**Background**

A maker of rack servers needs a hot-swap hard drive tray. It carries one 3.5-inch drive, so that a technician can change a failed drive while the server runs. Yearly need: 200,000. The factory stamps strip and moulds plastics. It has no welding, and trays are assembled by hand.

**Goals**

- Swap a drive without tools or disturbing its neighbours. Connector and friction together resist with 65 N; the hand gives at most 20 N.
- Release with one finger, under 10 N.
- Survive 300 swaps, and 30 N pushed sideways on whatever the hand pulls by.
- Bring two status lights from the backplane to the front, with no circuit in the tray.
- Pass 1 l/s of air for a 12 W drive, with at least 35% of the face open at the shielding. No air hole over 6.5 mm across.
- Earth the drive to the bay before its connector mates.
- Hold an 800 g drive without side rattle at 0.5 g.
- Empty mass at most 120 g; factory cost at most $4.

**Constraints**

- Drive to SFF-8301: 101.6 x 147 x 26.1 mm, 6-32 side screws.
- Bay walls stand 54 mm left and 55.75 mm right of the drive's centreline. Trays repeat every 28 mm in height.
- The left wall has a slot, 10 mm long, starting 6.5 mm behind the bay's front edge.
- The drive's connector end sits 198.6 mm behind that edge, or 15 mm further forward when a connector adapter is fitted.
- The backplane starts 202 mm behind the edge. Its LEDs are 53.5 mm right of the centreline, 4.4 and 8.8 mm above the drive's base.
- When closed, nothing stands more than 15 mm out of the bay.
- Plastics to UL 94 V-0; pieces under 4 g, away from current, may be HB.
- Shipping at -20 to 60 °C.

# The design

Positions run from the middle of the front wall's rear face, level with the drive's base: x to the right, y to the rear, z up. The bay's front edge is at y = -30.5.

## What the bay leaves free

The drive fills 26.1 of the 28 mm pitch. Beside its 102 mm seat, 3 mm remain on the left and 4.75 mm on the right. These gaps settle most of the layout.

**1. No floor.** A 0.8 mm steel floor, 102 x 150 mm, weighs 97 g and would use up nearly the whole 120 g. It would also hit the earthing fingers of the tray below, which pass 0.5 mm under the drive. So the drive is screwed between two rails and stiffens the tray itself.

**2. Steel rails on a steel front wall.** Moulded rails would need a separate earth path. Stainless 304 carries the earth and needs no plating on cut edges. One bent U would need a blank some 440 mm long and a die to match; three short stampings serve the cost aim better. The rails are 0.8 mm thick; the wall is 1 mm thick and quarter-hard, so that its ears don't bend under the handle's pin. Four rivets join them, since there is no welding.

**3. Two screw positions.** Each rail has four holes, at y = 23, 38, 124.6 and 139.6. The 15 mm step takes the connector adapter. Left dimples, 1.7 mm deep, sink the 1.5 mm screw heads clear of the wall. Right dimples are only 0.6 mm deep, because the lights need the rest.

## Turning 20 N into 65 N

**4. A cam handle across the face.** A straight push needs 65 N. A handle hinged on a horizontal axis must fold into a face 25 mm high; with 20 mm of lever against 6.5 mm it needs 21 N even at its best angle. A vertical pivot at the left end allows a grip 62.5 mm away.

The handle's lug enters the bay's slot and draws the tray in by 5.5 mm over the last 40 degrees.
- First touch: 65 / cos 40° = 85 N, acting 8.5 mm from the pin; 85 x 8.5 / 62.5 = 11.5 N at the grip. Friction of 0.2 at the lug makes it about 14 N.
- Shut: 65 x 6.5 / 62.5 = 6.8 N.

Opened past 51 degrees, a heel on the handle levers against the bay's front edge and backs the tray out by 5.5 mm. It starts with 65 / sin 51° = 84 N, 9.1 mm from the pin: 12 N at the grip, or about 15 N with friction.

**5. Load into steel, not into the bezel.** The 3 mm pivot pin runs through two ears of the front wall, so the push toward the connector bypasses the bezel's snap hooks. The worst case is 30 N sideways on the open handle. Its lug then bears on a post in the bezel, 9 mm from the pin: 30 x 62.5 / 9 = 208 N, plus the hand's 30 N. In the middle of the 17.7 mm between the ears this bends the pin with 238 x 17.7 / 4 / 2.65 mm³ = 400 MPa. The pin is therefore hardened to 32 HRC.

**6. Polycarbonate handle.** The lug is 3.5 mm deep and 7.3 mm high. Docking stresses it with about 18 MPa, so a moulding will do. Its root has a 2 mm radius because polycarbonate cracks at notches.

**7. A latch pressed sideways.** An acetal latch turns on a post of the handle and hooks about 1.5 mm round a keeper in the bezel. Ten degrees withdraws the hook by 2 mm. The coil spring (0.5 mm wire, 2.4 N/mm) gives 3.6 N at rest and 7.4 N pressed, which is 4 to 6 N at the knob. A torsion spring then swings the handle out.

## Closing the mouth, but not to air

**8. Honeycomb in two layers.** Front wall and shield share 54 hexagons, 5 mm across flats with 1.2 mm webs: 54 x 21.65 = 1,169 mm², or 42% of the 110 x 25.3 mm face.

**9. Separate spring foil.** Fingers must give up to 0.8 mm over a 12.6 mm span. In the 1 mm wall that is 6 x 0.8 x 1 / 12.6² = 3% strain, which would set. In 0.1 mm hard 301 it is 0.3%. The shield has 12 fingers on top, two at each end, and a sprung land below that meets the next tray's fingers.

## Lights and rattle share the side gaps

**10. Light pipes on the right.** On the left, the rail leaves 2.2 of the 3 mm, which a pipe's channel alone would fill. On the right the stack is 0.6 dimple + 0.8 rail + 2.2 channel + 1.15 roof = 4.75 mm. Two 2 mm square polycarbonate pipes run above the screw heads and dip to the LEDs behind the last one.

**11. Guide staked to the rail.** The PC-ABS guide is fixed by two pegs at the rear; five tongues have 0.4 mm of play each way. Over 155 mm and 40 K it moves 155 x 40 x 53e-6 = 0.33 mm against the steel.

**12. Springs on the left only.** Two 0.12 mm leaves press the tray onto the right wall, each bowed in by 1.26 mm. I estimate 4.5 N each. Two pads on the bezel help the guide to take the lug's side thrust, 65 x tan 40° = 55 N, or about 80 N with friction of 0.2.

## Making 200,000 a year

- Front wall, left rail, shield: progressive dies. Both ears are bent in one stroke, to keep their holes in line.
- Right rail: blanked, pressed and pierced, because of its curved bead.
- Side springs: sheared from strip of their own width and formed on a multi-slide.
- Bezel: PC-ABS, drawn front to rear, 0.6° draft. Four snap hooks save screws, for the cost aim.
- Handle: moulded without slides, hollowed from below.
- Pipe guide: moulded, with its channels open toward the rail.
- Latch and light pipes: simple mouldings.
- Pivot pin: cold headed, groove rolled, hardened.
- Handle and latch springs: wound from spring wire.
- Bought: four 2 mm rivets, an E-clip DIN 6799 2.3, and four 6-32 x 3/16 undercut flat-head screws packed loose.

## Order of assembly

1. Rivet rails, front wall and shield together.
2. Hook the side springs into the left rail.
3. Lay the pipes in their guide, put it on the right rail and heat-stake it.
4. Snap on the bezel; funnels lead the pipes into their windows.
5. Fit latch spring and latch to the handle, stake the latch's post, and add the handle spring.
6. Insert the handle, push the pin in from below and clip it from the front.

## Check against the brief

- Swap without tools or disturbing neighbours: met for a loaded tray, whose handle swings within its own pitch; changing the drive in its tray takes a screwdriver. Spares must therefore wait in trays of their own, which the buyer has yet to confirm.
- Hand force, 20 N: met by calculation, about 14 N going in and 15 N coming out, at the worst angles with friction of 0.2.
- Release, 10 N: met, 4 to 6 N.
- 300 swaps: to be tested. Acetal on PC-ABS and a steel pin serve it.
- 30 N sideways: the pin holds, with 400 MPa against a yield of about 900 at 32 HRC. The lug's root sees about 50 MPa, close to polycarbonate's yield, the wall's upper ear about 270 MPa, above that of soft 304, and the bezel's post takes 208 N: all to be tested. If the lug gives, its 3.5 mm depth must grow. A soft ear would bend, so the front wall is of quarter-hard 304, which yields at about 500 MPa.
- Lights without a circuit: met; brightness to be tested, as the pipes end 5.2 mm short of the backplane.
- Open face, 35%: met, 41% after the four hooks. Holes: met, under 5.8 mm over corners.
- 1 l/s: 0.9 m/s through the holes; the loss round the handle is to be tested.
- Earth first: met. With the tray 5.5 mm out, the crowns of the end fingers already lie on the bay's walls, 16 mm behind its edge.
- Rattle at 0.5 g: needs 4.4 N against an estimated 9 N; to be tested.
- Mass, 120 g: met, 95 g.
- Cost, $4: not costed; pieces, tools and hand assembly must be priced before release. Short stampings, snap hooks and a handle mould without slides serve it.
- Bay, pitch and drive: met. The rear end lies 200.5 mm behind the edge, against 202 mm, and rail to guide measures 109.25 mm in a bay of 109.75 mm.
- Projection, 15 mm: met, 11.7 mm.
- Fire: V-0 materials are chosen, but their grades must be listed V-0 at the thinnest walls, 1 mm in the handle and about 0.55 mm at one spot in the guide; only the latch, about 2 g of acetal, uses the HB allowance.
- Shipping temperatures: the guide has room; snaps and stakes are to be tested.

The main trade-off is the single lug. It pulls 54 mm off centre, so the rails must resist the twist in the bay. With the handle shut, it presses the left rail's front and the guide's rear end, 163 mm apart, against the bay's walls with 65 x 54 / 163 = 22 N each, over twice the side springs' force. How far the tray then skews, and whether the connector's float allows it, must be worked out before release.

design.py (build123d, millimetres) builds the pieces and their assembly, and ends with product, the parts list, where each made piece names the folder of its shop programs. Its other words: bodies: what moves as one, the first standing still; joins: how the copies of a body hold; joints: a tree, each at 0 in the pose drawn; after: joints that move first; holds_by: the pair that keeps a setting, or hand, or load; flexible: thin and springy; stops: copies that meet at the end of a range; springs: their two ends; order: each copy with the way it comes from, and how far; show: about six seconds of the product at work; stands: false if it is held, hung or bolted down; mounted: what a wall, door or bench holds; set: formed after fitting; part_of: the larger machine; yearly: how many are made in a year; spec: the ratings, loads, sizes and flows of such a product; tools: tool points with their payload.

FILE: design.py
"""Hot-swap tray for a 3.5-inch server drive. Sizes run from the middle of the front wall's rear face, level with the rails' lower edges."""
from math import cos, radians, sin, sqrt, tan

from build123d import *


# Drive seat, SFF-8301: drive 101.6 wide, 6-32 UNC side holes 101.6 apart and 6.35 above its base, in two positions
SEAT = 51  # from the middle to the dimples that the drive is screwed to
SCREW_D, SCREW_Z, SCREW_SPAN = 3.7, 6.35, 101.6
SCREW_Y = [y + span for y in (23, 38) for span in (0, SCREW_SPAN)]
DIMPLE_D = 5.4  # on both rails a 6-32 x 3/16 undercut flat head, 1.5 high, bears on this floor and enters the drive by 2.45

# The bay is the server maker's own: front edge at y = -30.5, lug slot from y = -24 to -14, trays 28 apart
BAY_X = 55.75  # its right wall, on which side springs and cam press the pipe guide; the left wall is at -54

# Frame: strip and inner bend radius of the rails, and of the front wall
T, R = 0.8, 0.8
WALL_T, WALL_R = 1, 1
RIVET_D, RIVET_HOLE, RIVET_HEAD, RIVET_HEAD_H = 2, 2.1, 3.5, 1.2
LEFT_RIVETS, RIGHT_RIVETS = [(-48.5, 7.5), (-47.5, 18.7)], [(48, 5), (48, 14.5)]
LEFT_TAB, RIGHT_TAB = -44.4, 44.5  # where the rails' riveted tabs end

# Left rail. Outlines are corners with an optional radius; a LINE or PLAN is the middle line of a bent strip
DIMPLE_H = 1.7
LEFT_X = -SEAT - DIMPLE_H - T
LEFT_H, LEFT_L, LEAD_Y, LEAD_IN = 14.7, 168, 155, 1.1
WEB_H = LEFT_H - R - T
FLANGES = [(34.5, 48), (62, 147)]  # the top edge, turned inward; a slit parts it from the gusset
GUSSET = [(2.6, WEB_H), (33, WEB_H), (33, 16.3, 0.5), (26, 19.6, 1), (23.5, 19.6, 0.5), (20.5, 22.6, 1), (13, 22.6, 0.5), (11, 24.6, 1), (2.6, 24.6)]
LEFT_TIP = [(FLANGES[1][1], WEB_H), (LEAD_Y, WEB_H - 1), (LEFT_L, 6.5, 2), (LEFT_L, 2, 2), (LEAD_Y + 3, 0, 3)]
LEFT_PLAN = [(LEFT_TAB, T / 2), (LEFT_X + T / 2, T / 2), (LEFT_X + T / 2, LEAD_Y), (LEFT_X + T / 2 + LEAD_IN, LEFT_L)]
FLANGE_LINE = [(LEFT_X + T / 2, WEB_H - 1), (LEFT_X + T / 2, LEFT_H - T / 2), (-SEAT - 0.05, LEFT_H - T / 2)]
JOGGLE_LINE = [FLANGE_LINE[0], (LEFT_X + T / 2, WEB_H + 0.5), (-SEAT - T / 2, WEB_H + 0.5 + DIMPLE_H), (-SEAT - T / 2, GUSSET[-1][1])]
UPPER_TAB_Z, UPPER_TAB = 15.8, [(LEFT_TAB, T / 2), (-SEAT - T / 2, T / 2), (-SEAT - T / 2, GUSSET[0][0])]

LEAF_T, LEAF_R, LEAF_W, LEAF_RISE, LEAF_CROWN = 0.12, 0.5, 7, 1.8, 5
LEAF_Y, LEAF_SPAN, SLOT, SLOT_Z = (56.3, 105.8), 21.2, (2, 7.4), 7
LEAF_HALF = [(8.8, LEAF_T / 2), (10, LEAF_T / 2), (10.5, -T - LEAF_T / 2), (13.6, 0.04 - T - LEAF_T / 2)]  # foot, step through the slot, and a tail that hooks 2 behind the rail
LEAF_SLOTS = [(y + side * LEAF_SPAN / 2, SLOT_Z) for y in LEAF_Y for side in (-1, 1)]

# Right rail
STAND_OFF, STAND_RUN = 0.6, 1.2  # its shallow dimples keep the drive off the bead and the pipe guide's staked heads
RIGHT_IN, RIGHT_X, RIGHT_H, RIGHT_L = SEAT + STAND_OFF, SEAT + STAND_OFF + T, 19, 170
RIGHT_TIP = [(154, RIGHT_H, 10), (RIGHT_L, 13.5, 5), (RIGHT_L, 3, 3), (163, 0, 5)]
RIGHT_PLAN = [(RIGHT_TAB, T / 2), (RIGHT_X - T / 2, T / 2), (RIGHT_X - T / 2, RIGHT_L)]
GUARD_Y, GUARD_X, GUARD_Z = (3, 10), 54.8, 23.2
GUARD_LINE = [(RIGHT_X - T / 2, RIGHT_H - 1), (RIGHT_X - T / 2, GUARD_Z - T / 2), (GUARD_X, GUARD_Z - T / 2)]
BEAD_LINE, BEAD_BEND = [(10.5, 12.2), (14, 12.2), (30, 15), (138, 15), (152, 9), (156, 9)], 15
BEAD_R, BEAD_H = 2.2, 0.4  # radius and depth of its groove, which lies outside
STAKE_SLOTS = [(y, SLOT_Z) for y in (7, 45, 67.5, 94.5, 117)]
PEGS, PEG_HOLE = [(162, 11), (162, 6.6)], 1.6

# Bezel
FOIL, FOIL_R = 0.1, 0.4  # the shield's strip and inner bend radius
DRAFT, WALL = 0.6, 1.6
X0, X1, Z0, Z1, BACK, FRONT = -53, 54.5, FOIL, 25.4, -WALL_T - FOIL, -32.5  # left, right, bottom, top, rear and front
RIVET_GRIP = T - BACK
SPLIT = -13  # rear edge of louvres, posts and sill
SLOPE, FLARE = (depth * tan(radians(DRAFT)) for depth in (BACK - SPLIT, SPLIT - FRONT))  # the draft behind and before that edge
SCOOP_X, SCOOP_Y, SCOOP_R = 12, -20.7, 68
SILL_X, SILL_Z, SILL_T = -25, 6.8, 2.2
CHEEK_Y, WINDOW_Z = -24.6, (11, 19.3)
LOUVRE_X, LOUVRE_Z, LOUVRE_PITCH, LOUVRE_GAP, LOUVRES, NOTCH = 19.5, 2.3, 5.75, 3.4, 4, 2.5
KEEPER, KEEPER_Y = (4, 10.4), -15.5  # a post from floor to roof
OPEN_POST, OPEN_POST_Y, OPEN_WEB = (-43.8, -35), -19.8, 1.8  # an angle from sill to roof: stops the open handle's lug
PADS_Z, PAD_Y = [(8.2, 9.6), (18.2, 19.6)], -27  # two ribs on the right side lead the cam's side thrust into the bay's wall
SLITS_Z, SLIT_W, SLIT_Y = (12.7, 15.7), 1.5, -7.5

# Vents of front wall and shield: a honeycomb, 5 across, that opens 42% of the tray's face
VENT_D, VENT_PITCH, VENT_X, VENT_Z, VENT_COLUMNS = 5, 6.2, -35.6, 12.8, 13
VENTS = {(column, row): (VENT_X + (column + row % 2 / 2) * VENT_PITCH, VENT_Z + (row - 1.5) * VENT_PITCH * cos(radians(30)))
         for row, first in enumerate((0, -1, -1, 0)) for column in range(first, VENT_COLUMNS)}
VENT_R = VENT_D / 2 / cos(radians(30))
VENT = [(VENT_R * cos(radians(a)), VENT_R * sin(radians(a)), 0.5) for a in range(30, 360, 60)]

# The bezel's snap hooks grow from the handle's stop post and the louvres' end wall, and catch in four vents
HOOK_W, HOOK_T, BARB, BARB_Y, BARB_L, SHUT_OFF = 3.8, 1.5, 0.6, 0.25, 2.7, 3
HOOKS = [(VENTS[vent][0] + way * (VENT_D / 2 - 0.2), VENTS[vent][1], way) for vent, way in (((2, 1), 1), ((2, 3), 1), ((9, 0), -1), ((9, 2), -1))]  # x of the barbed face, z, barb right or left
STOP_POST, MOUTH_X = (HOOKS[0][0] - FLARE - 1.4, HOOKS[0][0] - FLARE), HOOKS[-1][0] + FLARE

# Light pipes, upper (1) and lower (-1): 2 mm square, from the backplane's LEDs to two windows in the louvres
PIPE, PIPE_PLAY, PIPE_END, PIPE_BEND, PIPE_CURVE = 2, 0.2, 166.3, 5, 15
PIPE_X = RIGHT_X + (PIPE + PIPE_PLAY) / 2
LAMP_X, LAMP_Z, LAMP_W, LAMP_BLOCK, FUNNEL = {1: 43.5, -1: 47.7}, 12.5, 2.8, (41, 50.2), 3.2
JOG_Y = {1: (-2.5, -10.5), -1: (-4.5, -11.5)}
PIPE_RUN = {1: [(-12, LAMP_Z, 6), (-7, 15.7, 6), (145, 15.7), (159.5, 8.8)], -1: [(144, LAMP_Z), (158.5, 4.4)]}
PIPE_GATE_Z, PIPE_GATE_Y = (10.9, 17.3), -8

# Pipe guide: a grey strip outside the right rail, which shuts each pipe in a channel and slides on the bay's wall
GUIDE = [(1.5, 1.2), (RIGHT_L, 1.2, 1.5), (RIGHT_L, 12.4, 1.5), (159, 12.4, 5), (146.5, 18.1, 10), (1.5, 18.1)]
GUIDE_HOLLOW = [(2.8, 2.5), (157, 2.5), (143.5, 10.4), (2.8, 10.4)]
GUIDE_TAPER, GUIDE_RIB, HEAD_ROOM = 10, 1.2, 7.5
SPRUE_Y, SPRUE_GAP = 85, 4  # a gap in the channels' roofs clears what is left of the pipes' gates
NOSE = [(BAY_X, 164.5), (RIGHT_X + 1, RIGHT_L)]  # the ramp that meets the bay's edge ahead of the pipes' ends
STAKE, STAKE_HEAD, PEG_D, PEG_HEAD, STAKE_H = 7, (3.2, 8.4), 1.5, 2.6, 0.4  # heat-staked: the pegs place the guide, and the tongues let it grow in their slots

# Front wall
PIVOT = (-47.5, -24)
WALL_X, WALL_Z = (X0, 52), (0.4, 25.2)
EAR_Z, EAR_R, EAR_X, EAR_HOLE, RELIEF = (2.3, 23.3), 3.2, -41, 3.2, 1.5
EAR_DROP, EAR_JOG = 1.3, (-3.8, -7)  # the upper ear steps down, to leave room for the pivot pin's clip under the roof
EAR_TOP = EAR_Z[1] - EAR_DROP
EAR_ROOT = (EAR_Z[0] + WALL_T + WALL_R, EAR_Z[1] - WALL_T - WALL_R)
EAR_RIB, EAR_RIB_Y, EAR_RIB_Z = (PIVOT[0] - 0.5, PIVOT[0] + 0.5), -20.5, EAR_TOP + 0.3  # a rib under the bezel's roof backs that ear when the tray hangs by its handle
EAR = [*[(PIVOT[0] + side * EAR_R, PIVOT[1] - EAR_R, EAR_R - 0.1) for side in (-1, 1)], (PIVOT[0] + EAR_R, SPLIT + 1, 2), (EAR_X, -8.5, 2)]
EAR_LINE = [(EAR[0][1], EAR_Z[0] + WALL_T / 2), (-WALL_T / 2, EAR_Z[0] + WALL_T / 2), (-WALL_T / 2, EAR_Z[1] - WALL_T / 2),
            (EAR_JOG[0], EAR_Z[1] - WALL_T / 2), (EAR_JOG[1], EAR_TOP - WALL_T / 2), (EAR[0][1], EAR_TOP - WALL_T / 2)]
WALL_EDGE = [[(EAR_X + RELIEF, root, 0.5), (EAR_X + RELIEF, z, 0.5), (WALL_X[1], z, 1)] for root, z in zip(EAR_ROOT, WALL_Z)]

# Pivot pin: its head under the lower ear, an E-clip DIN 6799 2.3 over the upper one
PIN_D, PIN_TIP, PIN_L, PIN_HEAD, PIN_HEAD_H, SILL_HOLE = 3, 2.85, 21.3, 5.5, 1, 3.4
CLIP_GROOVE, CLIP_D, CLIP_T, CLIP_Z = 2.3, 6, 0.6, EAR_TOP + 0.2
GROOVE_Z = (CLIP_Z - EAR_Z[0], CLIP_Z - EAR_Z[0] + CLIP_T + 0.05)

# EMI shield. Every finger rests on the bezel near its tip, and the tip is flared so that the bezel slides in under it
FINGER_W, FINGER_PITCH, GROUP_X, GROUP_PITCH, ROW_ENDS = 6.3, 7.5, -43.7, 24.2, (-49.5, 52)
FINGERS = [[x, x + FINGER_W] for x in (GROUP_X + g * GROUP_PITCH + k * FINGER_PITCH for g in range(4) for k in range(3))]
FINGERS[0][0], FINGERS[-1][1] = ROW_ENDS
FOIL_Y = BACK + FOIL / 2
FINGER_LINE = [(FOIL_Y, Z1 - 1), (FOIL_Y, Z1 + 0.5), (-7.5, Z1 + 2.15, 3), (-11, Z1 + 1.3), (-13.6, Z1 - 0.21, 1), (-14.8, Z1 + 0.45)]
SIDE_LINE = [(-1, FOIL_Y), (0.7, FOIL_Y, 0.7), (1.8, -9, 6), (-0.17, -14.4, 1), (0.35, -15.5)]  # out from the bezel's side, y; the bay presses the crown in by 0.5 to 0.7
SIDE_FINGERS = [(3.5, 7), (20.5, 24)]
LAND_X, LAND_DROP = (-39, 51), 1.3  # a sprung land under the bezel and the next tray's fingers give 0.8 together; the drive passes 0.5 above those fingers
LAND_LINE = [(FOIL_Y, 2), (FOIL_Y, -0.5), (-4.5, FOIL / 2 - LAND_DROP, 2), (-10, FOIL / 2 - LAND_DROP, 2), (-13.6, Z0 + 0.19, 1), (-14.8, Z0 - 0.45)]
SHIELD = [(X0, Z0), (X1, Z0), (X1, PIPE_GATE_Z[0]), (WALL_X[1], PIPE_GATE_Z[0]), (WALL_X[1], PIPE_GATE_Z[1]), (X1, PIPE_GATE_Z[1]), (X1, Z1), (X0, Z1)]
EAR_SLOT = (EAR_X - PIVOT[0] + EAR_R + 0.6, WALL_T + EAR_DROP + 0.5)
EAR_SLOTS = [((EAR_X + PIVOT[0] - EAR_R) / 2, z + way * (EAR_SLOT[1] / 2 - 0.3)) for z, way in zip(EAR_Z, (1, -1))]

# Handle
GRIP_Z, PLATE, SKIN, CORE_DRAFT = (7.1, 22), 2, 1.6, 3
HUB_R, HUB_TOP, OPEN = 3.6, EAR_TOP - WALL_T - 0.25, 90
GRIP_BACK, BOW_Y, TIP_X = PIVOT[1] + HUB_R, -42.2, 28
HEEL = [(-46.5, -27.45), (-46.5, -34.3), (-44.8, -34.3), (-39, FRONT)]
HEEL_FILLET, LUG_FILLET, HUB_STEP_Y = 0.8, 2, -28.9  # heel and lug blend into the hub, whose low top runs on past the heel's blend
END_ARC = [(TIP_X, -39.3), (18.2, -31.3), (15.4, GRIP_BACK)]
EYE_X, EYE = -3.5, (11, 9)  # the half ellipse in the top plate
LUG_X, LUG_Z = -58, (11.5, 18.8)  # the lug draws the tray in by 5.5 over the last 40 degrees, and ends 4 deep in the bay's slot
LUG = [PIVOT, (PIVOT[0], GRIP_BACK - 0.1), (LUG_X, GRIP_BACK - 0.1, 1.5), (LUG_X, PIVOT[1], 0.5), (X0, PIVOT[1], LUG_FILLET), (-50, -26.2)]
CELLS = [[(-42.2, -22.2), (-43.5, -30.7), (-32, -30.7), (-32, -22.2)], [(-31, -22.2), (-31, -30.7), (-22.5, -30.7), (-16.5, -34), (-16.5, -22.2)],
         [(-15.5, -25.7), (-15.5, -34.4), (-2.6, -38.8), (-2.6, -32), (-10.5, -30.8)]]
SKIRT = [(-15.5, GRIP_BACK + 3), (-15.5, -24), (-10, -29.6), (-1.5, -31)]  # the wall round the eye

# Handle spring, on a sleeve under the hub: one leg lies on the bezel's cheek, the other in the handle. 25 N mm when shut, 8 when open
TWIST_WIRE, TWIST_R, TWIST_PITCH, TWIST_ANGLE, TWIST_FREE, TWIST_LEGS = 0.6, 3.2, 0.65, 1874, 130, (14, 12.8)
TWIST_AT, SLEEVE_R, TWIST_ROOM = Location((*PIVOT, 7.35), (0, 0, 1.3)), 2.7, (-41.5, -29.5)

# Latch. Its pivot lies behind the knob, so that a finger in the scoop frees it by pressing left, with 4 to 6 N over 3 mm
LATCH_AT, LATCH_Z, LATCH_R, RELEASE = (9.5, -24), (10.5, 19.7), 3.8, 10
POST_D, POST_BORE, POST_DRAFT, POST_PLAY, POST_HEAD, POST_HEAD_H = 4.7, 2.3, 0.1, 0.2, 6.2, 0.8  # a hollow post of the handle, heat-staked to a depth stop under the latch
POST_FILLET = 0.5  # at the post's root, above the latch
KNOB, KNOB_R, TRIGGER_Y, TAIL_X, TAIL_Y = (24.5, -33), 2.1, (-34.2, -31.8), (8.2, 10.8), -38.7
CATCH_Y, CATCH = SPLIT + 0.4, 1.3
ARM_X, BARB_X = KEEPER[1] + 0.3, KEEPER[1] - CATCH
LATCH = [(TAIL_X[0], LATCH_AT[1]), (TAIL_X[0], TAIL_Y, 0.5), (TAIL_X[1], TAIL_Y, 0.5), (TAIL_X[1], TRIGGER_Y[0], 0.5),  # tail
         (KNOB[0], TRIGGER_Y[0]), (KNOB[0], TRIGGER_Y[1]), (TAIL_X[1], TRIGGER_Y[1], 1.5), (TAIL_X[1], LATCH_AT[1]),  # trigger
         (ARM_X + 2.2, LATCH_AT[1]), (ARM_X + 2.2, CATCH_Y + 3.4, 1), (ARM_X + 0.1, CATCH_Y + 3.4), (BARB_X, CATCH_Y + 0.8), (BARB_X, CATCH_Y), (ARM_X, CATCH_Y), (ARM_X, LATCH_AT[1] + 1)]  # hook

# Latch spring and its nest
COIL_Y, COIL_Z, COIL_D, COIL_WIRE, COIL_TURNS, COIL_SEAT, COIL_FREE = -33.3, 14, 4, 0.5, 6, -0.8, 10.5
COIL_L = TAIL_X[0] - COIL_SEAT
NEST_W, NEST_RIB, NEST_X, NEST_Z = 4.5, 1.3, 6.05, 12.2
UP = (Align.CENTER, Align.CENTER, Align.MIN)


def rounded(points):
    """A polygon; a point's third number rounds that corner."""
    with BuildSketch() as shape:
        Polygon(*[p[:2] for p in points], align=None)
        for x, y, *radius in points:
            if radius:
                fillet(shape.vertices().sort_by_distance((x, y, 0))[0], radius[0])
    return shape.sketch


def bent(points, radius):
    """A line through points with its corners rounded; a point's third number is a radius of its own."""
    with BuildLine() as line:
        FilletPolyline(*[p[:2] for p in points], radius=[p[2] if len(p) > 2 else radius for p in points[1:-1]])
    return line.wire()


def strip(points, thickness, inner):
    """The section of a bent strip, from the corners of its middle line."""
    with BuildSketch() as section:
        trace(bent(points, inner + thickness / 2), thickness)
    return section.sketch


def box(u, v):
    """A rectangle from u[0] to u[1] and from v[0] to v[1]."""
    return rounded([(u[0], v[0]), (u[1], v[0]), (u[1], v[1]), (u[0], v[1])])


def across(y):
    """The plane at y, drawn on in x and z; it faces the front."""
    return Plane.XZ.offset(-y)


def drafted(axis, sketch, start, end, taper=DRAFT):
    """An anticlockwise outline extruded along "X", "Y" or "Z" from start to end, narrowing as it goes."""
    plane = {"X": Plane.YZ.offset(start), "Y": across(start), "Z": Plane.XY.offset(start)}[axis]
    way = start - end if axis == "Y" else end - start
    with BuildPart() as body:
        extrude(sketch, abs(way), taper=taper)
        if way < 0:
            mirror(about=Plane.XY, mode=Mode.REPLACE)
    return plane * body.part


def rail_holes(slots):
    """The drive's screw holes and a rail's slots, in y and z."""
    with BuildSketch() as holes:
        with Locations(*[(y, SCREW_Z) for y in SCREW_Y]):
            Circle(SCREW_D / 2)
        with Locations(*slots):
            Rectangle(*SLOT)
    return holes.sketch


def wall_holes():
    """What front wall and shield have in common: vents and rivet holes."""
    with BuildSketch() as holes:
        with Locations(*VENTS.values()):
            add(rounded(VENT))
        with Locations(*LEFT_RIVETS, *RIGHT_RIVETS):
            Circle(RIVET_HOLE / 2)
    return holes.sketch


def make_left_rail():
    with BuildPart() as gusset:
        with BuildSketch(Plane.XZ):
            add(strip(JOGGLE_LINE, T, R))
        extrude(amount=-GUSSET[1][0])
        with BuildSketch(Plane.YZ):
            add(rounded(GUSSET))
        extrude(amount=LEFT_X, mode=Mode.INTERSECT)
    with BuildPart() as rail:
        with BuildSketch():
            add(strip(LEFT_PLAN, T, R))
        extrude(amount=WEB_H)
        with BuildSketch(Plane.YZ):
            add(rounded([(0, 0), (0, WEB_H), *LEFT_TIP]))
        extrude(amount=LEFT_X - 1, mode=Mode.INTERSECT)
        add(gusset)
        with BuildSketch(Plane.XY.offset(UPPER_TAB_Z)):
            add(strip(UPPER_TAB, T, R))
        extrude(amount=GUSSET[-1][1] - UPPER_TAB_Z)
        for start, end in FLANGES:
            with BuildSketch(across(end)):
                add(strip(FLANGE_LINE, T, R))
            extrude(amount=end - start)
        # dimples reach in to the drive and sink the screw heads
        for x, mode in ((LEFT_X + T, Mode.ADD), (LEFT_X, Mode.SUBTRACT)):
            with Locations(Plane.YZ.offset(x)), Locations(*[(y, SCREW_Z, DIMPLE_H / 2) for y in SCREW_Y]):
                Cone(DIMPLE_D / 2 + DIMPLE_H, DIMPLE_D / 2, DIMPLE_H, mode=mode)
        with BuildSketch(Plane.YZ):
            add(rail_holes(LEAF_SLOTS))
        extrude(amount=LEFT_X, mode=Mode.SUBTRACT)
        with BuildSketch(Plane.XZ), Locations(*LEFT_RIVETS):
            Circle(RIVET_HOLE / 2)
        extrude(amount=-T, mode=Mode.SUBTRACT)
    return rail.part


def right_forms(gap):
    """What is pressed into the right rail from outside: the bead, with ball ends, and the dimples. A gap of 0 gives their hollows, one of T their tops."""
    with BuildPart() as forms:
        path = Plane.YZ.offset(RIGHT_X - BEAD_H + BEAD_R) * bent(BEAD_LINE, BEAD_BEND)
        with BuildSketch(Plane(path @ 0, x_dir=(1, 0, 0), z_dir=path % 0)):
            Circle(BEAD_R + gap)
        sweep(path=path)
        for end, way in ((path @ 0, -1), (path @ 1, 1)):
            with Locations(Plane(end, x_dir=(1, 0, 0), z_dir=(0, way, 0))):
                Sphere(BEAD_R + gap, arc_size1=0, align=UP)
        split(bisect_by=Plane.YZ.offset(RIGHT_X - gap), keep=Keep.BOTTOM)
        with Locations(*[Plane((RIGHT_X - gap, y, SCREW_Z), z_dir=(-1, 0, 0)) for y in SCREW_Y]):
            Cone(DIMPLE_D / 2 + STAND_RUN, DIMPLE_D / 2, STAND_OFF, align=UP)
    return forms.part

def make_right_rail():
    with BuildPart() as rail:
        with BuildSketch():
            add(strip(RIGHT_PLAN, T, R))
        extrude(amount=RIGHT_H)
        with BuildSketch(Plane.YZ):
            add(rounded([(0, 0), (0, RIGHT_H), *RIGHT_TIP]))
        extrude(amount=RIGHT_X, mode=Mode.INTERSECT)
        # a tab that guards the pipe guide's front end
        with BuildSketch(across(GUARD_Y[1])):
            add(strip(GUARD_LINE, T, R))
        extrude(amount=GUARD_Y[1] - GUARD_Y[0])
        add(right_forms(T))
        add(right_forms(0), mode=Mode.SUBTRACT)
        with BuildSketch(Plane.YZ):
            add(rail_holes(STAKE_SLOTS))
            with Locations(*PEGS):
                Circle(PEG_HOLE / 2)
        extrude(amount=RIGHT_X, mode=Mode.SUBTRACT)
        with BuildSketch(Plane.XZ), Locations(*RIGHT_RIVETS):
            Circle(RIVET_HOLE / 2)
        extrude(amount=-T, mode=Mode.SUBTRACT)
    return rail.part


def make_front_wall():
    px, py = PIVOT
    with BuildPart() as wall:
        with BuildSketch(Plane.YZ.offset(px - EAR_R)):
            add(strip(EAR_LINE, WALL_T, WALL_R))
        extrude(amount=EAR_X - px + EAR_R)
        with BuildSketch():
            add(rounded([(px - EAR_R, 0), *EAR, (EAR_X, 0)]))
        extrude(amount=Z1, mode=Mode.INTERSECT)
        with Locations(PIVOT):
            Cylinder(EAR_HOLE / 2, Z1, align=UP, mode=Mode.SUBTRACT)
        with BuildSketch(Plane.XZ):
            add(rounded([*WALL_EDGE[0], *WALL_EDGE[1][::-1], (X0, EAR_ROOT[1], 0.5), (X0, EAR_ROOT[0], 0.5)]))
        extrude(amount=WALL_T)
        with BuildSketch(Plane.XZ):
            add(wall_holes())
        extrude(amount=WALL_T, mode=Mode.SUBTRACT)
    return wall.part


def make_shield():
    with BuildPart() as shield:
        with BuildSketch(across(-WALL_T)):
            add(rounded(SHIELD))
        extrude(amount=FOIL)
        for line, spans in ((FINGER_LINE, FINGERS), (LAND_LINE, [LAND_X])):
            for left, right in spans:
                with BuildSketch(Plane.YZ.offset(left)):
                    add(strip(line, FOIL, FOIL_R))
                extrude(amount=right - left)
        for side, way in ((X0, -1), (X1, 1)):
            for low, high in SIDE_FINGERS:
                with BuildSketch(Plane.XY.offset(low)):
                    add(strip([(side + way * out, *rest) for out, *rest in SIDE_LINE], FOIL, FOIL_R))
                extrude(amount=high - low)
        with BuildSketch(across(-WALL_T)):
            add(wall_holes())
            with Locations(*EAR_SLOTS):
                Rectangle(*EAR_SLOT)
        extrude(amount=FOIL, mode=Mode.SUBTRACT)
    return shield.part


def leaf_line():
    return [(-y, h) for y, h in LEAF_HALF[::-1]] + [(0, LEAF_RISE, LEAF_CROWN)] + LEAF_HALF


def make_side_spring():
    """Along x, arched toward y from the rail's outer face; its tails pass through two slots and lie behind the rail."""
    with BuildPart() as leaf:
        with BuildSketch():
            add(strip(leaf_line(), LEAF_T, LEAF_R))
        extrude(amount=LEAF_W / 2, both=True)
    return leaf.part


def hook_prism(x, z, way, plan):
    """An outline in y and in the height over a snap hook's barbed face, as wide as the hook, which narrows toward its tip."""
    half = HOOK_W / 2 - (BARB_L - SPLIT) * tan(radians(SHUT_OFF))
    with BuildPart() as prism:
        with BuildSketch(Plane.XY.offset(z)):
            add(rounded([(x + way * h, y) for y, h in plan]))
        extrude(amount=HOOK_W, both=True)
        with BuildSketch(Plane.YZ):
            add(rounded([(SPLIT, z - HOOK_W / 2), (BARB_L, z - half), (BARB_L, z + half), (SPLIT, z + HOOK_W / 2)]))
        extrude(amount=X1, both=True, mode=Mode.INTERSECT)
    return prism.part


def bezel_hook(x, z, way):
    """An arm whose barb catches behind the front wall."""
    rise = (BARB_Y - SPLIT) * tan(radians(DRAFT))
    return hook_prism(x, z, way, [(SPLIT, 0), (BARB_Y, rise), (BARB_Y, rise + BARB), (BARB_Y + 0.6, rise + BARB - 0.02), (BARB_L, -0.3), (BARB_L, rise + 0.1 - HOOK_T), (SPLIT, -HOOK_T)])


def bezel_rooms():
    """The hollows that open to the rear: behind the louvres, in the sill, the slits at the left, the lead-ins of the pads and the ear's rib, and the light pipes' gate and funnels."""
    gate = box((X1 - 2 * WALL, X1 + 1), PIPE_GATE_Z)
    slits = [box((X0 - 1, X0 + 2 * WALL), (z - SLIT_W / 2, z + SLIT_W / 2)) for z in SLITS_Z]
    rear = drafted("Y", box((X0 + WALL, X1 - WALL), (Z0 + WALL, Z1 - WALL)), BACK, SPLIT)
    sill = drafted("Y", box((X0 + WALL + SLOPE, SILL_X - 2), (Z0 + WALL + SLOPE, SILL_Z - SILL_T + 0.3)), SPLIT, FRONT + WALL)
    with BuildPart() as lead_in:
        extrude(rounded([(X1, BACK), (X1 + 1.5, BACK - 3), (2 * X1, BACK - 3), (2 * X1, BACK)]), 2 * Z1, both=True)
    funnels = [drafted("Y", box((x - FUNNEL / 2, x + FUNNEL / 2), (LAMP_Z - FUNNEL / 2, LAMP_Z + FUNNEL / 2)), SPLIT, SPLIT - 3, 7.5) for x in LAMP_X.values()]
    ramp = drafted("Y", box((EAR_RIB[0] - 1.5, EAR_RIB[1] + 1.5), (EAR_TOP - 2, EAR_RIB_Z + 0.8)), SPLIT, SPLIT - 4, 15)
    return [rear, sill, lead_in.part, ramp, *funnels, drafted("Y", gate, BACK, PIPE_GATE_Y, SHUT_OFF), *[drafted("Y", s, BACK, SLIT_Y, SHUT_OFF) for s in slits]]


def bezel_bore():
    """The pivot pin's way in from below: clear of its head in the floor, and of its shank in the sill."""
    with BuildPart() as bore, Locations((*PIVOT, -1)):
        Cylinder(PIN_HEAD / 2 + 0.35, EAR_Z[0] + 1.5, align=UP)
        Cylinder(SILL_HOLE / 2, SILL_Z + 1.5, align=UP)
    return bore.part


def make_bezel():
    rim = WALL + SLOPE - FLARE
    left, right, floor, roof = X0 + rim, X1 - rim, Z0 + rim, Z1 - rim
    with BuildSketch() as mouth:
        add(rounded([(left, SILL_Z), (SILL_X, SILL_Z), (SILL_X, floor), (MOUTH_X, floor), (MOUTH_X, roof), (left, roof)]))
        for post in (OPEN_POST, STOP_POST, KEEPER):
            add(box(post, (0, Z1)), mode=Mode.SUBTRACT)
        add(box(EAR_RIB, (EAR_RIB_Z, Z1)), mode=Mode.SUBTRACT)
    with BuildSketch() as louvres:
        for k in range(LOUVRES):
            z = LOUVRE_Z + k * LOUVRE_PITCH
            add(box((LOUVRE_X, right), (z, z + LOUVRE_GAP)))
        add(box(LAMP_BLOCK, (LAMP_Z - LAMP_W / 2 - 1.1, LAMP_Z + LAMP_W / 2 + 1.1)), mode=Mode.SUBTRACT)
        with Locations(*[(x, LAMP_Z) for x in LAMP_X.values()]):
            Rectangle(LAMP_W, LAMP_W)
    with BuildPart() as bezel:
        add(drafted("Y", box((X0, X1), (Z0, Z1)), BACK, FRONT))
        add([drafted("Y", box((X1 - 1, BAY_X), z), BACK, PAD_Y) for z in PADS_Z])
        with Locations((SCOOP_X, SCOOP_Y - SCOOP_R)):
            Cylinder(SCOOP_R, Z1, align=UP, mode=Mode.SUBTRACT)
        add(bezel_rooms(), mode=Mode.SUBTRACT)
        for opening in (*mouth.faces(), *louvres.faces()):
            add(drafted("Y", opening, FRONT, SPLIT), mode=Mode.SUBTRACT)
        # the handle's two stops, the latch's keeper and the ear's rib stand back from the front
        for (a, b), low, y in ((STOP_POST, floor, GRIP_BACK), (KEEPER, floor, KEEPER_Y), (OPEN_POST, SILL_Z, OPEN_POST_Y), (EAR_RIB, EAR_TOP, EAR_RIB_Y)):
            add(drafted("Y", box((a - 1, b + 1), (low, roof)), FRONT, y), mode=Mode.SUBTRACT)
        add(drafted("Y", box((OPEN_POST[0] + OPEN_WEB, OPEN_POST[1] + 1), (SILL_Z, roof)), FRONT, KEEPER_Y), mode=Mode.SUBTRACT)
        # the left cheek is cut back for the heel, and has a window for the lug
        add(drafted("Y", box((X0 - 1, left + 1), (SILL_Z, roof)), FRONT, CHEEK_Y), mode=Mode.SUBTRACT)
        add(drafted("Y", box((X0 - 1, left + 1), WINDOW_Z), CHEEK_Y, SPLIT - 0.5), mode=Mode.SUBTRACT)
        # the louvres run on round the right corner
        for k in range(LOUVRES):
            z = LOUVRE_Z + k * LOUVRE_PITCH
            add(drafted("Y", box((X1 - 5, X1 + 1), (z, z + LOUVRE_GAP)), FRONT, FRONT + NOTCH), mode=Mode.SUBTRACT)
        add([bezel_hook(*hook) for hook in HOOKS])
        add(bezel_bore(), mode=Mode.SUBTRACT)
    return bezel.part


def bow(x, inset=0):
    """The point at x on the grip's bow, or on a line inset from it."""
    return x, BOW_Y + SCOOP_R - sqrt((SCOOP_R - inset) ** 2 - (x - SCOOP_X) ** 2)


def handle_rooms():
    """The hollows that open downward: three cells behind the front wall, the latch's room, and the handle spring's room under hub and lug."""
    with BuildSketch() as room:
        with BuildLine():
            front = ThreePointArc(bow(SKIRT[-1][0], SKIN), bow(SCOOP_X, SKIN), bow(TIP_X + 3, SKIN))
            Polyline(front @ 1, (TIP_X + 3, SKIRT[0][1]), *SKIRT, front @ 0)
        make_face()
    depth = GRIP_Z[0], GRIP_Z[1] - PLATE
    cells = [drafted("Z", rounded([(*corner, 1) for corner in cell]), *depth) for cell in CELLS]
    with BuildPart() as under_lug:
        add(drafted("Z", box((LUG_X - 1, TWIST_ROOM[0]), (TWIST_ROOM[1], GRIP_BACK + 1)), GRIP_Z[0], LUG_Z[0], CORE_DRAFT))
        with Locations((*PIVOT, GRIP_Z[0])):
            Cone(SLEEVE_R, SLEEVE_R + 0.05, LUG_Z[0] - GRIP_Z[0], align=UP, mode=Mode.SUBTRACT)
    return [*cells, drafted("Z", room.sketch, *depth, CORE_DRAFT), under_lug.part]


def handle_bore(end):
    """One half of the pivot's bore, drafted from that end to the middle."""
    with BuildSketch() as mouth, Locations(PIVOT):
        Circle(PIN_D / 2 + 0.15)
    return drafted("Z", mouth.sketch, end, sum(GRIP_Z) / 2)


def make_handle(staked=True):
    (px, py), (bottom, top), ceiling = PIVOT, GRIP_Z, GRIP_Z[1] - PLATE
    start = (SCOOP_X - sqrt(SCOOP_R ** 2 - (BOW_Y + SCOOP_R - FRONT) ** 2), FRONT)
    with BuildSketch() as plan:
        with BuildLine():
            RadiusArc((px, GRIP_BACK), (px - HUB_R, py), -HUB_R)
            RadiusArc((px - HUB_R, py), HEEL[0], -HUB_R)
            Polyline(*HEEL, start)
            ThreePointArc(start, bow(SCOOP_X), bow(TIP_X))
            Line(bow(TIP_X), END_ARC[0])
            ThreePointArc(*END_ARC)
            Line(END_ARC[2], (px, GRIP_BACK))
        make_face()
        fillet(plan.vertices().sort_by_distance((*HEEL[0], 0))[0], HEEL_FILLET)
    with BuildSketch() as nest:
        add(box((COIL_SEAT - 1.5, NEST_X), (COIL_Y - NEST_W / 2 - NEST_RIB, COIL_Y + NEST_W / 2 + NEST_RIB)))
        add(box((COIL_SEAT, NEST_X), (COIL_Y - NEST_W / 2, COIL_Y + NEST_W / 2)), mode=Mode.SUBTRACT)
    with BuildPart() as handle:
        add(drafted("Z", plan.sketch, bottom, top))
        add(handle_rooms(), mode=Mode.SUBTRACT)
        add(drafted("Z", rounded(LUG), *LUG_Z))
        # the hub is low, to pass under the upper ear
        ear = HUB_R + 0.3
        add(drafted("Z", rounded([(LUG_X, HUB_STEP_Y), (px + ear, HUB_STEP_Y, ear), (px + ear, GRIP_BACK + 1), (LUG_X, GRIP_BACK + 1)]), top, HUB_TOP), mode=Mode.SUBTRACT)
        # the eye shows the latch
        with BuildSketch(Plane.XY.offset(ceiling)), Locations((EYE_X, GRIP_BACK)):
            Ellipse(*EYE)
        extrude(amount=PLATE, mode=Mode.SUBTRACT)
        # the latch spring's nest, whose end stops the pressed latch, and the rib on which the latch rests
        add(drafted("Z", nest.sketch, ceiling, NEST_Z))
        add(drafted("Z", box((COIL_SEAT - 0.5, NEST_X), (COIL_Y - 0.6, COIL_Y + 0.6)), ceiling, COIL_Z + COIL_D / 2 + 0.2))
        add(drafted("Z", box((TAIL_X[1] - 0.08, TAIL_X[1] + NEST_RIB), (BOW_Y + 1, TAIL_Y + 2)), ceiling, NEST_Z))
        # the latch's post, with its head, or as long as that takes
        shoulder, neck = LATCH_Z[0] - 0.2, POST_D / 2 - POST_DRAFT
        radius, height = (POST_HEAD / 2, POST_HEAD_H) if staked else (neck, POST_HEAD_H * (POST_HEAD ** 2 - POST_BORE ** 2) / (4 * neck ** 2 - POST_BORE ** 2))
        with Locations((*LATCH_AT, shoulder)):
            Cone(neck, POST_D / 2, ceiling - shoulder, align=UP)
            Cone(POST_BORE / 2, POST_BORE / 2 - POST_DRAFT, ceiling - shoulder, align=UP, mode=Mode.SUBTRACT)
        fillet(handle.edges().filter_by(GeomType.CIRCLE).sort_by_distance((LATCH_AT[0], LATCH_AT[1] - POST_D / 2, ceiling))[0], POST_FILLET)
        with Locations((*LATCH_AT, shoulder - height)):
            Cylinder(radius, height, align=UP)
            Cylinder(POST_BORE / 2, height, align=UP, mode=Mode.SUBTRACT)
        add([handle_bore(end) for end in GRIP_Z], mode=Mode.SUBTRACT)
    return handle.part


def make_latch():
    (bottom, top), coil_top = LATCH_Z, COIL_Z + COIL_D / 2
    with BuildPart() as latch:
        add(drafted("Z", rounded(LATCH), bottom, top))
        for centre, radius in ((LATCH_AT, LATCH_R), (KNOB, KNOB_R)):
            with Locations((*centre, bottom)):
                Cone(radius, radius - (top - bottom) * tan(radians(DRAFT)), top - bottom, align=UP)
        # a ramp compresses the spring as the latch goes on, and a shelf then keeps it in its nest
        with BuildSketch(across(COIL_Y + NEST_W / 2)):
            add(rounded([(TAIL_X[0], coil_top), (COIL_SEAT + COIL_FREE + 0.1, top), (TAIL_X[0], top)]))
        extrude(amount=-TAIL_Y, mode=Mode.SUBTRACT)
        add(drafted("Z", box((COIL_SEAT + 3, LATCH_AT[0]), (COIL_Y - COIL_D / 2, COIL_Y + COIL_D / 2)), bottom, COIL_Z - COIL_D / 2 - 0.1))
        with Locations((*LATCH_AT, bottom)):
            Cone((POST_D + POST_PLAY) / 2 - POST_DRAFT, (POST_D + POST_PLAY) / 2, top - bottom, align=UP, mode=Mode.SUBTRACT)
    return latch.part


def pipe_plan(side):
    """A light pipe's middle line from above: along the rail, then in to its window."""
    return [(PIPE_X, PIPE_END), (PIPE_X, JOG_Y[side][0]), (LAMP_X[side], JOG_Y[side][1]), (LAMP_X[side], FRONT)]


def pipe_course(side, width, end):
    """A band along a light pipe, seen from the side; its dip holds the pipe lengthwise in the guide."""
    return strip([(FRONT, LAMP_Z), *PIPE_RUN[side], (end, PIPE_RUN[side][-1][1])], width, PIPE_CURVE - width / 2)


def make_light_pipe(side):
    """Its front end is flush with the scoop."""
    with BuildPart() as pipe:
        with BuildSketch(Plane.YZ):
            add(pipe_course(side, PIPE, PIPE_END))
        extrude(amount=BAY_X)
        with BuildSketch():
            add(strip(pipe_plan(side), PIPE, PIPE_BEND - PIPE / 2))
            with Locations((SCOOP_X, SCOOP_Y - SCOOP_R)):
                Circle(SCOOP_R, mode=Mode.SUBTRACT)
        extrude(amount=Z1, mode=Mode.INTERSECT)
    return pipe.part


def guide_body():
    with BuildPart() as body:
        add(drafted("X", rounded(GUIDE), RIGHT_X, BAY_X, GUIDE_TAPER))
        extrude(rounded([NOSE[0], NOSE[1], (BAY_X, RIGHT_L)]), Z1, both=True, mode=Mode.SUBTRACT)
    return body.part


def guide_channels():
    return [pipe_course(side, PIPE + PIPE_PLAY, RIGHT_L + 1) for side in PIPE_RUN]

def guide_rooms():
    """The hollows that face the rail: the pipes' channels, and the ribbed hollow below them."""
    floor = RIGHT_X + PIPE + PIPE_PLAY
    with BuildSketch() as hollow:
        add(rounded(GUIDE_HOLLOW))
        with Locations(*STAKE_SLOTS):
            Rectangle(GUIDE_RIB, RIGHT_H, mode=Mode.SUBTRACT)
    with BuildPart() as rooms:
        add([drafted("X", cell, RIGHT_X, floor) for cell in hollow.faces()])
        with BuildSketch(Plane.YZ.offset(RIGHT_X)):
            add(guide_channels())
            add(box((SPRUE_Y - SPRUE_GAP / 2, SPRUE_Y + SPRUE_GAP / 2), (LAMP_Z, RIGHT_H)))
        extrude(amount=floor - RIGHT_X)
    return rooms.part


def make_pipe_guide(staked=True):
    stakes = [(STAKE_SLOTS, Rectangle(GUIDE_RIB, STAKE), Rectangle(*STAKE_HEAD)), (PEGS, Circle(PEG_D / 2), Circle(PEG_HEAD / 2))]
    with BuildPart() as guide:
        add(guide_body())
        add(guide_rooms(), mode=Mode.SUBTRACT)
        # the channels are open in the nose, toward the LEDs, and holes clear the screws' heads
        with BuildSketch(Plane.YZ):
            add(guide_channels())
            add(box((NOSE[0][1] + 0.4, RIGHT_L + 1), (0, RIGHT_H)), mode=Mode.INTERSECT)
            with Locations(*[(y, SCREW_Z) for y in SCREW_Y]):
                Circle(HEAD_ROOM / 2)
        extrude(amount=BAY_X, mode=Mode.SUBTRACT)
        # tongues and pegs through the rail, with their heads, or as long as those take
        for places, stem, head in stakes:
            end = (head, STAKE_H) if staked else (stem, STAKE_H * head.area / stem.area)
            for x, (section, height) in ((RIGHT_X, (stem, T)), (RIGHT_IN, end)):
                with BuildSketch(Plane.YZ.offset(x)), Locations(*places):
                    add(section)
                extrude(amount=-height)
    return guide.part


def pin_profile():
    head, shank, tip = PIN_HEAD / 2, PIN_D / 2, PIN_TIP / 2
    return [(0, -PIN_HEAD_H), (head - 0.3, -PIN_HEAD_H), (head, 0.3 - PIN_HEAD_H), (head, 0), (shank, 0),
            (shank, GROOVE_Z[0] - 0.2), (tip, GROOVE_Z[0]), (tip, PIN_L - 0.3), (tip - 0.3, PIN_L), (0, PIN_L)]


def make_pivot_pin():
    """A headed pin, standing on z = 0 with its head below."""
    with BuildPart() as pin:
        with BuildSketch(Plane.XZ):
            add(rounded(pin_profile()))
            add(box((CLIP_GROOVE / 2, PIN_D), GROOVE_Z), mode=Mode.SUBTRACT)
        revolve(axis=Axis.Z)
    return pin.part


def make_clip():
    """An E-clip, open toward y."""
    with BuildPart() as clip:
        with BuildSketch():
            Circle(CLIP_D / 2)
            Circle(CLIP_GROOVE / 2, mode=Mode.SUBTRACT)
            Rectangle(0.85 * CLIP_GROOVE, CLIP_D, align=(Align.CENTER, Align.MIN), mode=Mode.SUBTRACT)
        extrude(amount=CLIP_T)
    return clip.part


def twist_path():
    """The handle spring's middle line: a level leg, right-hand coils up the z axis, and a level leg."""
    coil = Helix(TWIST_PITCH, TWIST_PITCH * TWIST_ANGLE / 360, TWIST_R).rotate(Axis.Z, 180)
    first, last = (Vector(0, way * leg).rotate(Axis.Z, angle) for leg, way, angle in zip(TWIST_LEGS, (1, -1), (0, TWIST_ANGLE)))
    return Wire([Edge.make_line(coil @ 0 + first, coil @ 0), coil.edge(), Edge.make_line(coil @ 1, coil @ 1 + last)])


def make_handle_spring():
    path = twist_path()
    with BuildPart() as spring:
        with BuildSketch(Plane(path @ 0, z_dir=path % 0)):
            Circle(TWIST_WIRE / 2)
        sweep(path=path, is_frenet=True)
    return spring.part


def make_latch_spring():
    with BuildPart() as coil:
        Cylinder(COIL_D / 2, COIL_L, align=UP)
        Cylinder(COIL_D / 2 - COIL_WIRE, COIL_L, align=UP, mode=Mode.SUBTRACT)
    return coil.part


def make_rivet():
    """A solid rivet as set, through rail, front wall and shield."""
    shank, head, height = RIVET_D / 2, RIVET_HEAD / 2, RIVET_HEAD_H
    dome = (head ** 2 + height ** 2) / (2 * height)
    with BuildPart() as rivet:
        with BuildSketch(Plane.XZ):
            with BuildLine():
                RadiusArc((0, height), (head, 0), dome)
                Polyline((head, 0), (shank, 0), (shank, -RIVET_GRIP), (head, -RIVET_GRIP))
                RadiusArc((head, -RIVET_GRIP), (0, -RIVET_GRIP - height), dome)
                Line((0, -RIVET_GRIP - height), (0, height))
            make_face()
        revolve(axis=Axis.Z)
    return rivet.part


TRAY = Location((0, 0, LAND_DROP))  # the shield's land is the lowest face


def at(*point):
    """A point of the tray, in the product's frame."""
    return list((TRAY * Pos(*point)).position)


if __name__ == "__main__":
    leaf, rivet = make_side_spring(), make_rivet()
    assembly = Compound(children=[
        TRAY * make_front_wall(),  # Front wall-1
        TRAY * make_left_rail(),  # Left rail-1
        TRAY * make_right_rail(),  # Right rail-1
        TRAY * make_shield(),  # EMI shield-1
        *[TRAY * Location((x, BACK, z), (90, 0, 0)) * rivet for x, z in LEFT_RIVETS + RIGHT_RIVETS],  # Rivet
        *[TRAY * Location((LEFT_X, y, SLOT_Z), (0, 0, 90)) * leaf for y in LEAF_Y],  # Side spring
        TRAY * make_pipe_guide(),  # Pipe guide-1
        TRAY * make_light_pipe(1),  # Upper light pipe-1
        TRAY * make_light_pipe(-1),  # Lower light pipe-1
        TRAY * make_bezel(),  # Bezel-1
        TRAY * make_handle(),  # Handle-1
        TRAY * TWIST_AT * make_handle_spring(),  # Handle spring-1
        TRAY * make_latch(),  # Latch-1
        TRAY * Location((COIL_SEAT, COIL_Y, COIL_Z), (0, 90, 0)) * make_latch_spring(),  # Latch spring-1
        TRAY * Location((*PIVOT, EAR_Z[0])) * make_pivot_pin(),  # Pivot pin-1
        TRAY * Location((*PIVOT, CLIP_Z)) * make_clip(),  # E-clip-1
    ])

RIVETS = [f"Rivet-{k}" for k in (1, 2, 3, 4)]
LEAVES = ["Side spring-1", "Side spring-2"]
TWIST_TIPS = [at(*(TWIST_AT * twist_path()) @ end) for end in (0, 1)]
product = {
    "name": "Hot-swap tray for a 3.5-inch server drive",
    "yearly": 200000,
    "part_of": "server",
    "stands": False,
    "mounted": ["Left rail-1", "Right rail-1"],  # in service they carry the drive and slide in the bay, which holds the tray by the handle's lug
    "pieces": {
        "Front wall": {"folder": "front_wall", "material": "stainless steel 304, quarter-hard", "finish": "stainless steel"},
        "Left rail": {"folder": "left_rail", "material": "stainless steel 304", "finish": "stainless steel"},
        "Right rail": {"folder": "right_rail", "material": "stainless steel 304", "finish": "stainless steel"},
        "EMI shield": {"folder": "emi_shield", "material": "stainless spring steel 301", "finish": "stainless steel", "flexible": True},
        "Side spring": {"folder": "side_spring", "material": "stainless spring steel 301", "finish": "stainless steel", "flexible": True},
        "Rivet": {"bought": f"RIVET {RIVET_D}x{RIVET_GRIP:g}"},
        "Pipe guide": {"folder": "pipe_guide", "material": "PC-ABS V0", "finish": "#6b7775 plastic", "set": True},
        "Upper light pipe": {"folder": "upper_light_pipe", "material": "PC V0", "finish": "clear"},
        "Lower light pipe": {"folder": "lower_light_pipe", "material": "PC V0", "finish": "clear"},
        "Bezel": {"folder": "bezel", "material": "PC-ABS V0", "finish": "#14181c plastic"},
        "Handle": {"folder": "handle", "material": "PC V0", "finish": "#14181c plastic", "set": True},
        "Handle spring": {"folder": "handle_spring", "material": "spring steel", "finish": "blackened steel"},
        "Latch": {"folder": "latch", "material": "acetal (POM)", "finish": "#7d9fe0 plastic"},
        "Latch spring": {"folder": "latch_spring", "material": "spring steel", "finish": "steel"},
        "Pivot pin": {"folder": "pivot_pin", "material": "bolt steel 23MnB4", "finish": "zinc steel"},
        "E-clip": {"bought": f"DIN6799 {CLIP_GROOVE}", "finish": "blackened steel"},
    },
    "bodies": {"frame": ["Front wall-1"], "handle": ["Handle-1"], "latch": ["Latch-1"]},
    "joins": [
        ["Bezel-1", "Front wall-1", "snap"],
        ["E-clip-1", "Pivot pin-1", "snap"],
        ["Pipe guide-1", "Right rail-1", "stake"],
        *[[leaf, "Left rail-1", "snap"] for leaf in LEAVES],  # hooked by their sprung tails
    ],
    "joints": [
        {"name": "handle", "type": "hinge", "on": "frame", "moves": "handle", "at": at(*PIVOT, GRIP_Z[0]), "axis": [0, 0, -1], "range": [0, OPEN],
         "after": {"latch": RELEASE}, "holds_by": ["Latch-1", "Bezel-1"]},
        {"name": "latch", "type": "hinge", "on": "handle", "moves": "latch", "at": at(*LATCH_AT, LATCH_Z[0]), "axis": [0, 0, -1], "range": [0, RELEASE]},
    ],
    "stops": [
        *[{"joint": "handle", "at": end, "between": ["Handle-1", "Bezel-1"]} for end in (0, OPEN)],
        *[{"joint": "latch", "at": end, "between": ["Latch-1", "Handle-1"]} for end in (0, RELEASE)],
    ],
    "springs": [
        {"copy": "Latch spring-1", "from": ["latch", at(TAIL_X[0], COIL_Y, COIL_Z)], "to": ["handle", at(COIL_SEAT, COIL_Y, COIL_Z)]},
        {"copy": "Handle spring-1", "from": ["frame", TWIST_TIPS[0]], "to": ["handle", TWIST_TIPS[1]]},
    ],
    "order": [
        {"put": ["Front wall-1"]},
        {"put": ["Left rail-1", "Right rail-1"], "from": [0, 1, 0], "travel": 20},
        {"put": ["EMI shield-1"], "from": [0, -1, 0], "travel": 40},
        {"put": RIVETS, "from": [0, -1, 0], "travel": 40},
        {"put": LEAVES, "path": [[0, 1, 0], [-1, 0, 0], [0, -3.1, 0], [-10, 0, 0]]},  # the rear tail slides in under the rail, and the leaf is bowed until the front one drops in
        {"group": "lights", "steps": [
            {"put": ["Pipe guide-1"]},
            {"put": ["Lower light pipe-1"], "from": [-1, 0, 0], "travel": 25},
            {"put": ["Upper light pipe-1"], "from": [-1, 0, 0], "travel": 25},
        ]},
        {"put": ["@lights"], "from": [1, 0, 0], "travel": 25},
        {"put": ["Bezel-1"], "from": [0, -1, 0], "travel": 45},
        {"group": "lever", "steps": [
            {"put": ["Handle-1"]},
            {"put": ["Latch spring-1"], "from": [0, 0, -1], "travel": 15},
            {"put": ["Latch-1"], "from": [0, 0, -1], "travel": 15},
            {"put": ["Handle spring-1"], "from": [0, 0, -1], "travel": 15},
        ]},
        {"put": ["@lever"], "path": [[CATCH + 0.3, 0, 0], [0, -35, 0]]},  # the hook passes the keeper before the pivot's holes are lined up
        {"put": ["Pivot pin-1"], "from": [0, 0, -1], "travel": 30},
        {"put": ["E-clip-1"], "from": [0, -1, 0], "travel": 20},
    ],
    "show": [
        {"move": {"latch": RELEASE}, "seconds": 0.7},
        {"move": {"handle": OPEN}, "seconds": 1.8},
        {"move": {"latch": 0}, "seconds": 0.5},
        {"move": {"handle": 12}, "seconds": 1.5},
        {"move": {"latch": RELEASE}, "seconds": 0.3},  # on shutting, the keeper turns the latch by its ramp
        {"move": {"handle": 0}, "seconds": 0.6},
        {"move": {"latch": 0}, "seconds": 0.4},
    ],
    "spec": {
        "mates": [["Right rail-1", "drive 3.5 bay"]],
        "grams": 95,
        "swap": {"pull": [0, -1, 0], "grip": "Handle-1", "release": "latch", "tools": False},
        "air": {"in": [0, -1, 0], "watts": 12, "rise": 12},
        "loads": [{"on": "Handle-1", "newtons": 65, "way": [0, 1, 0], "at": at(LUG_X + 2, PIVOT[1], sum(LUG_Z) / 2)}],  # docking: 25 N for the drive's connector, the rest for friction
    },
}
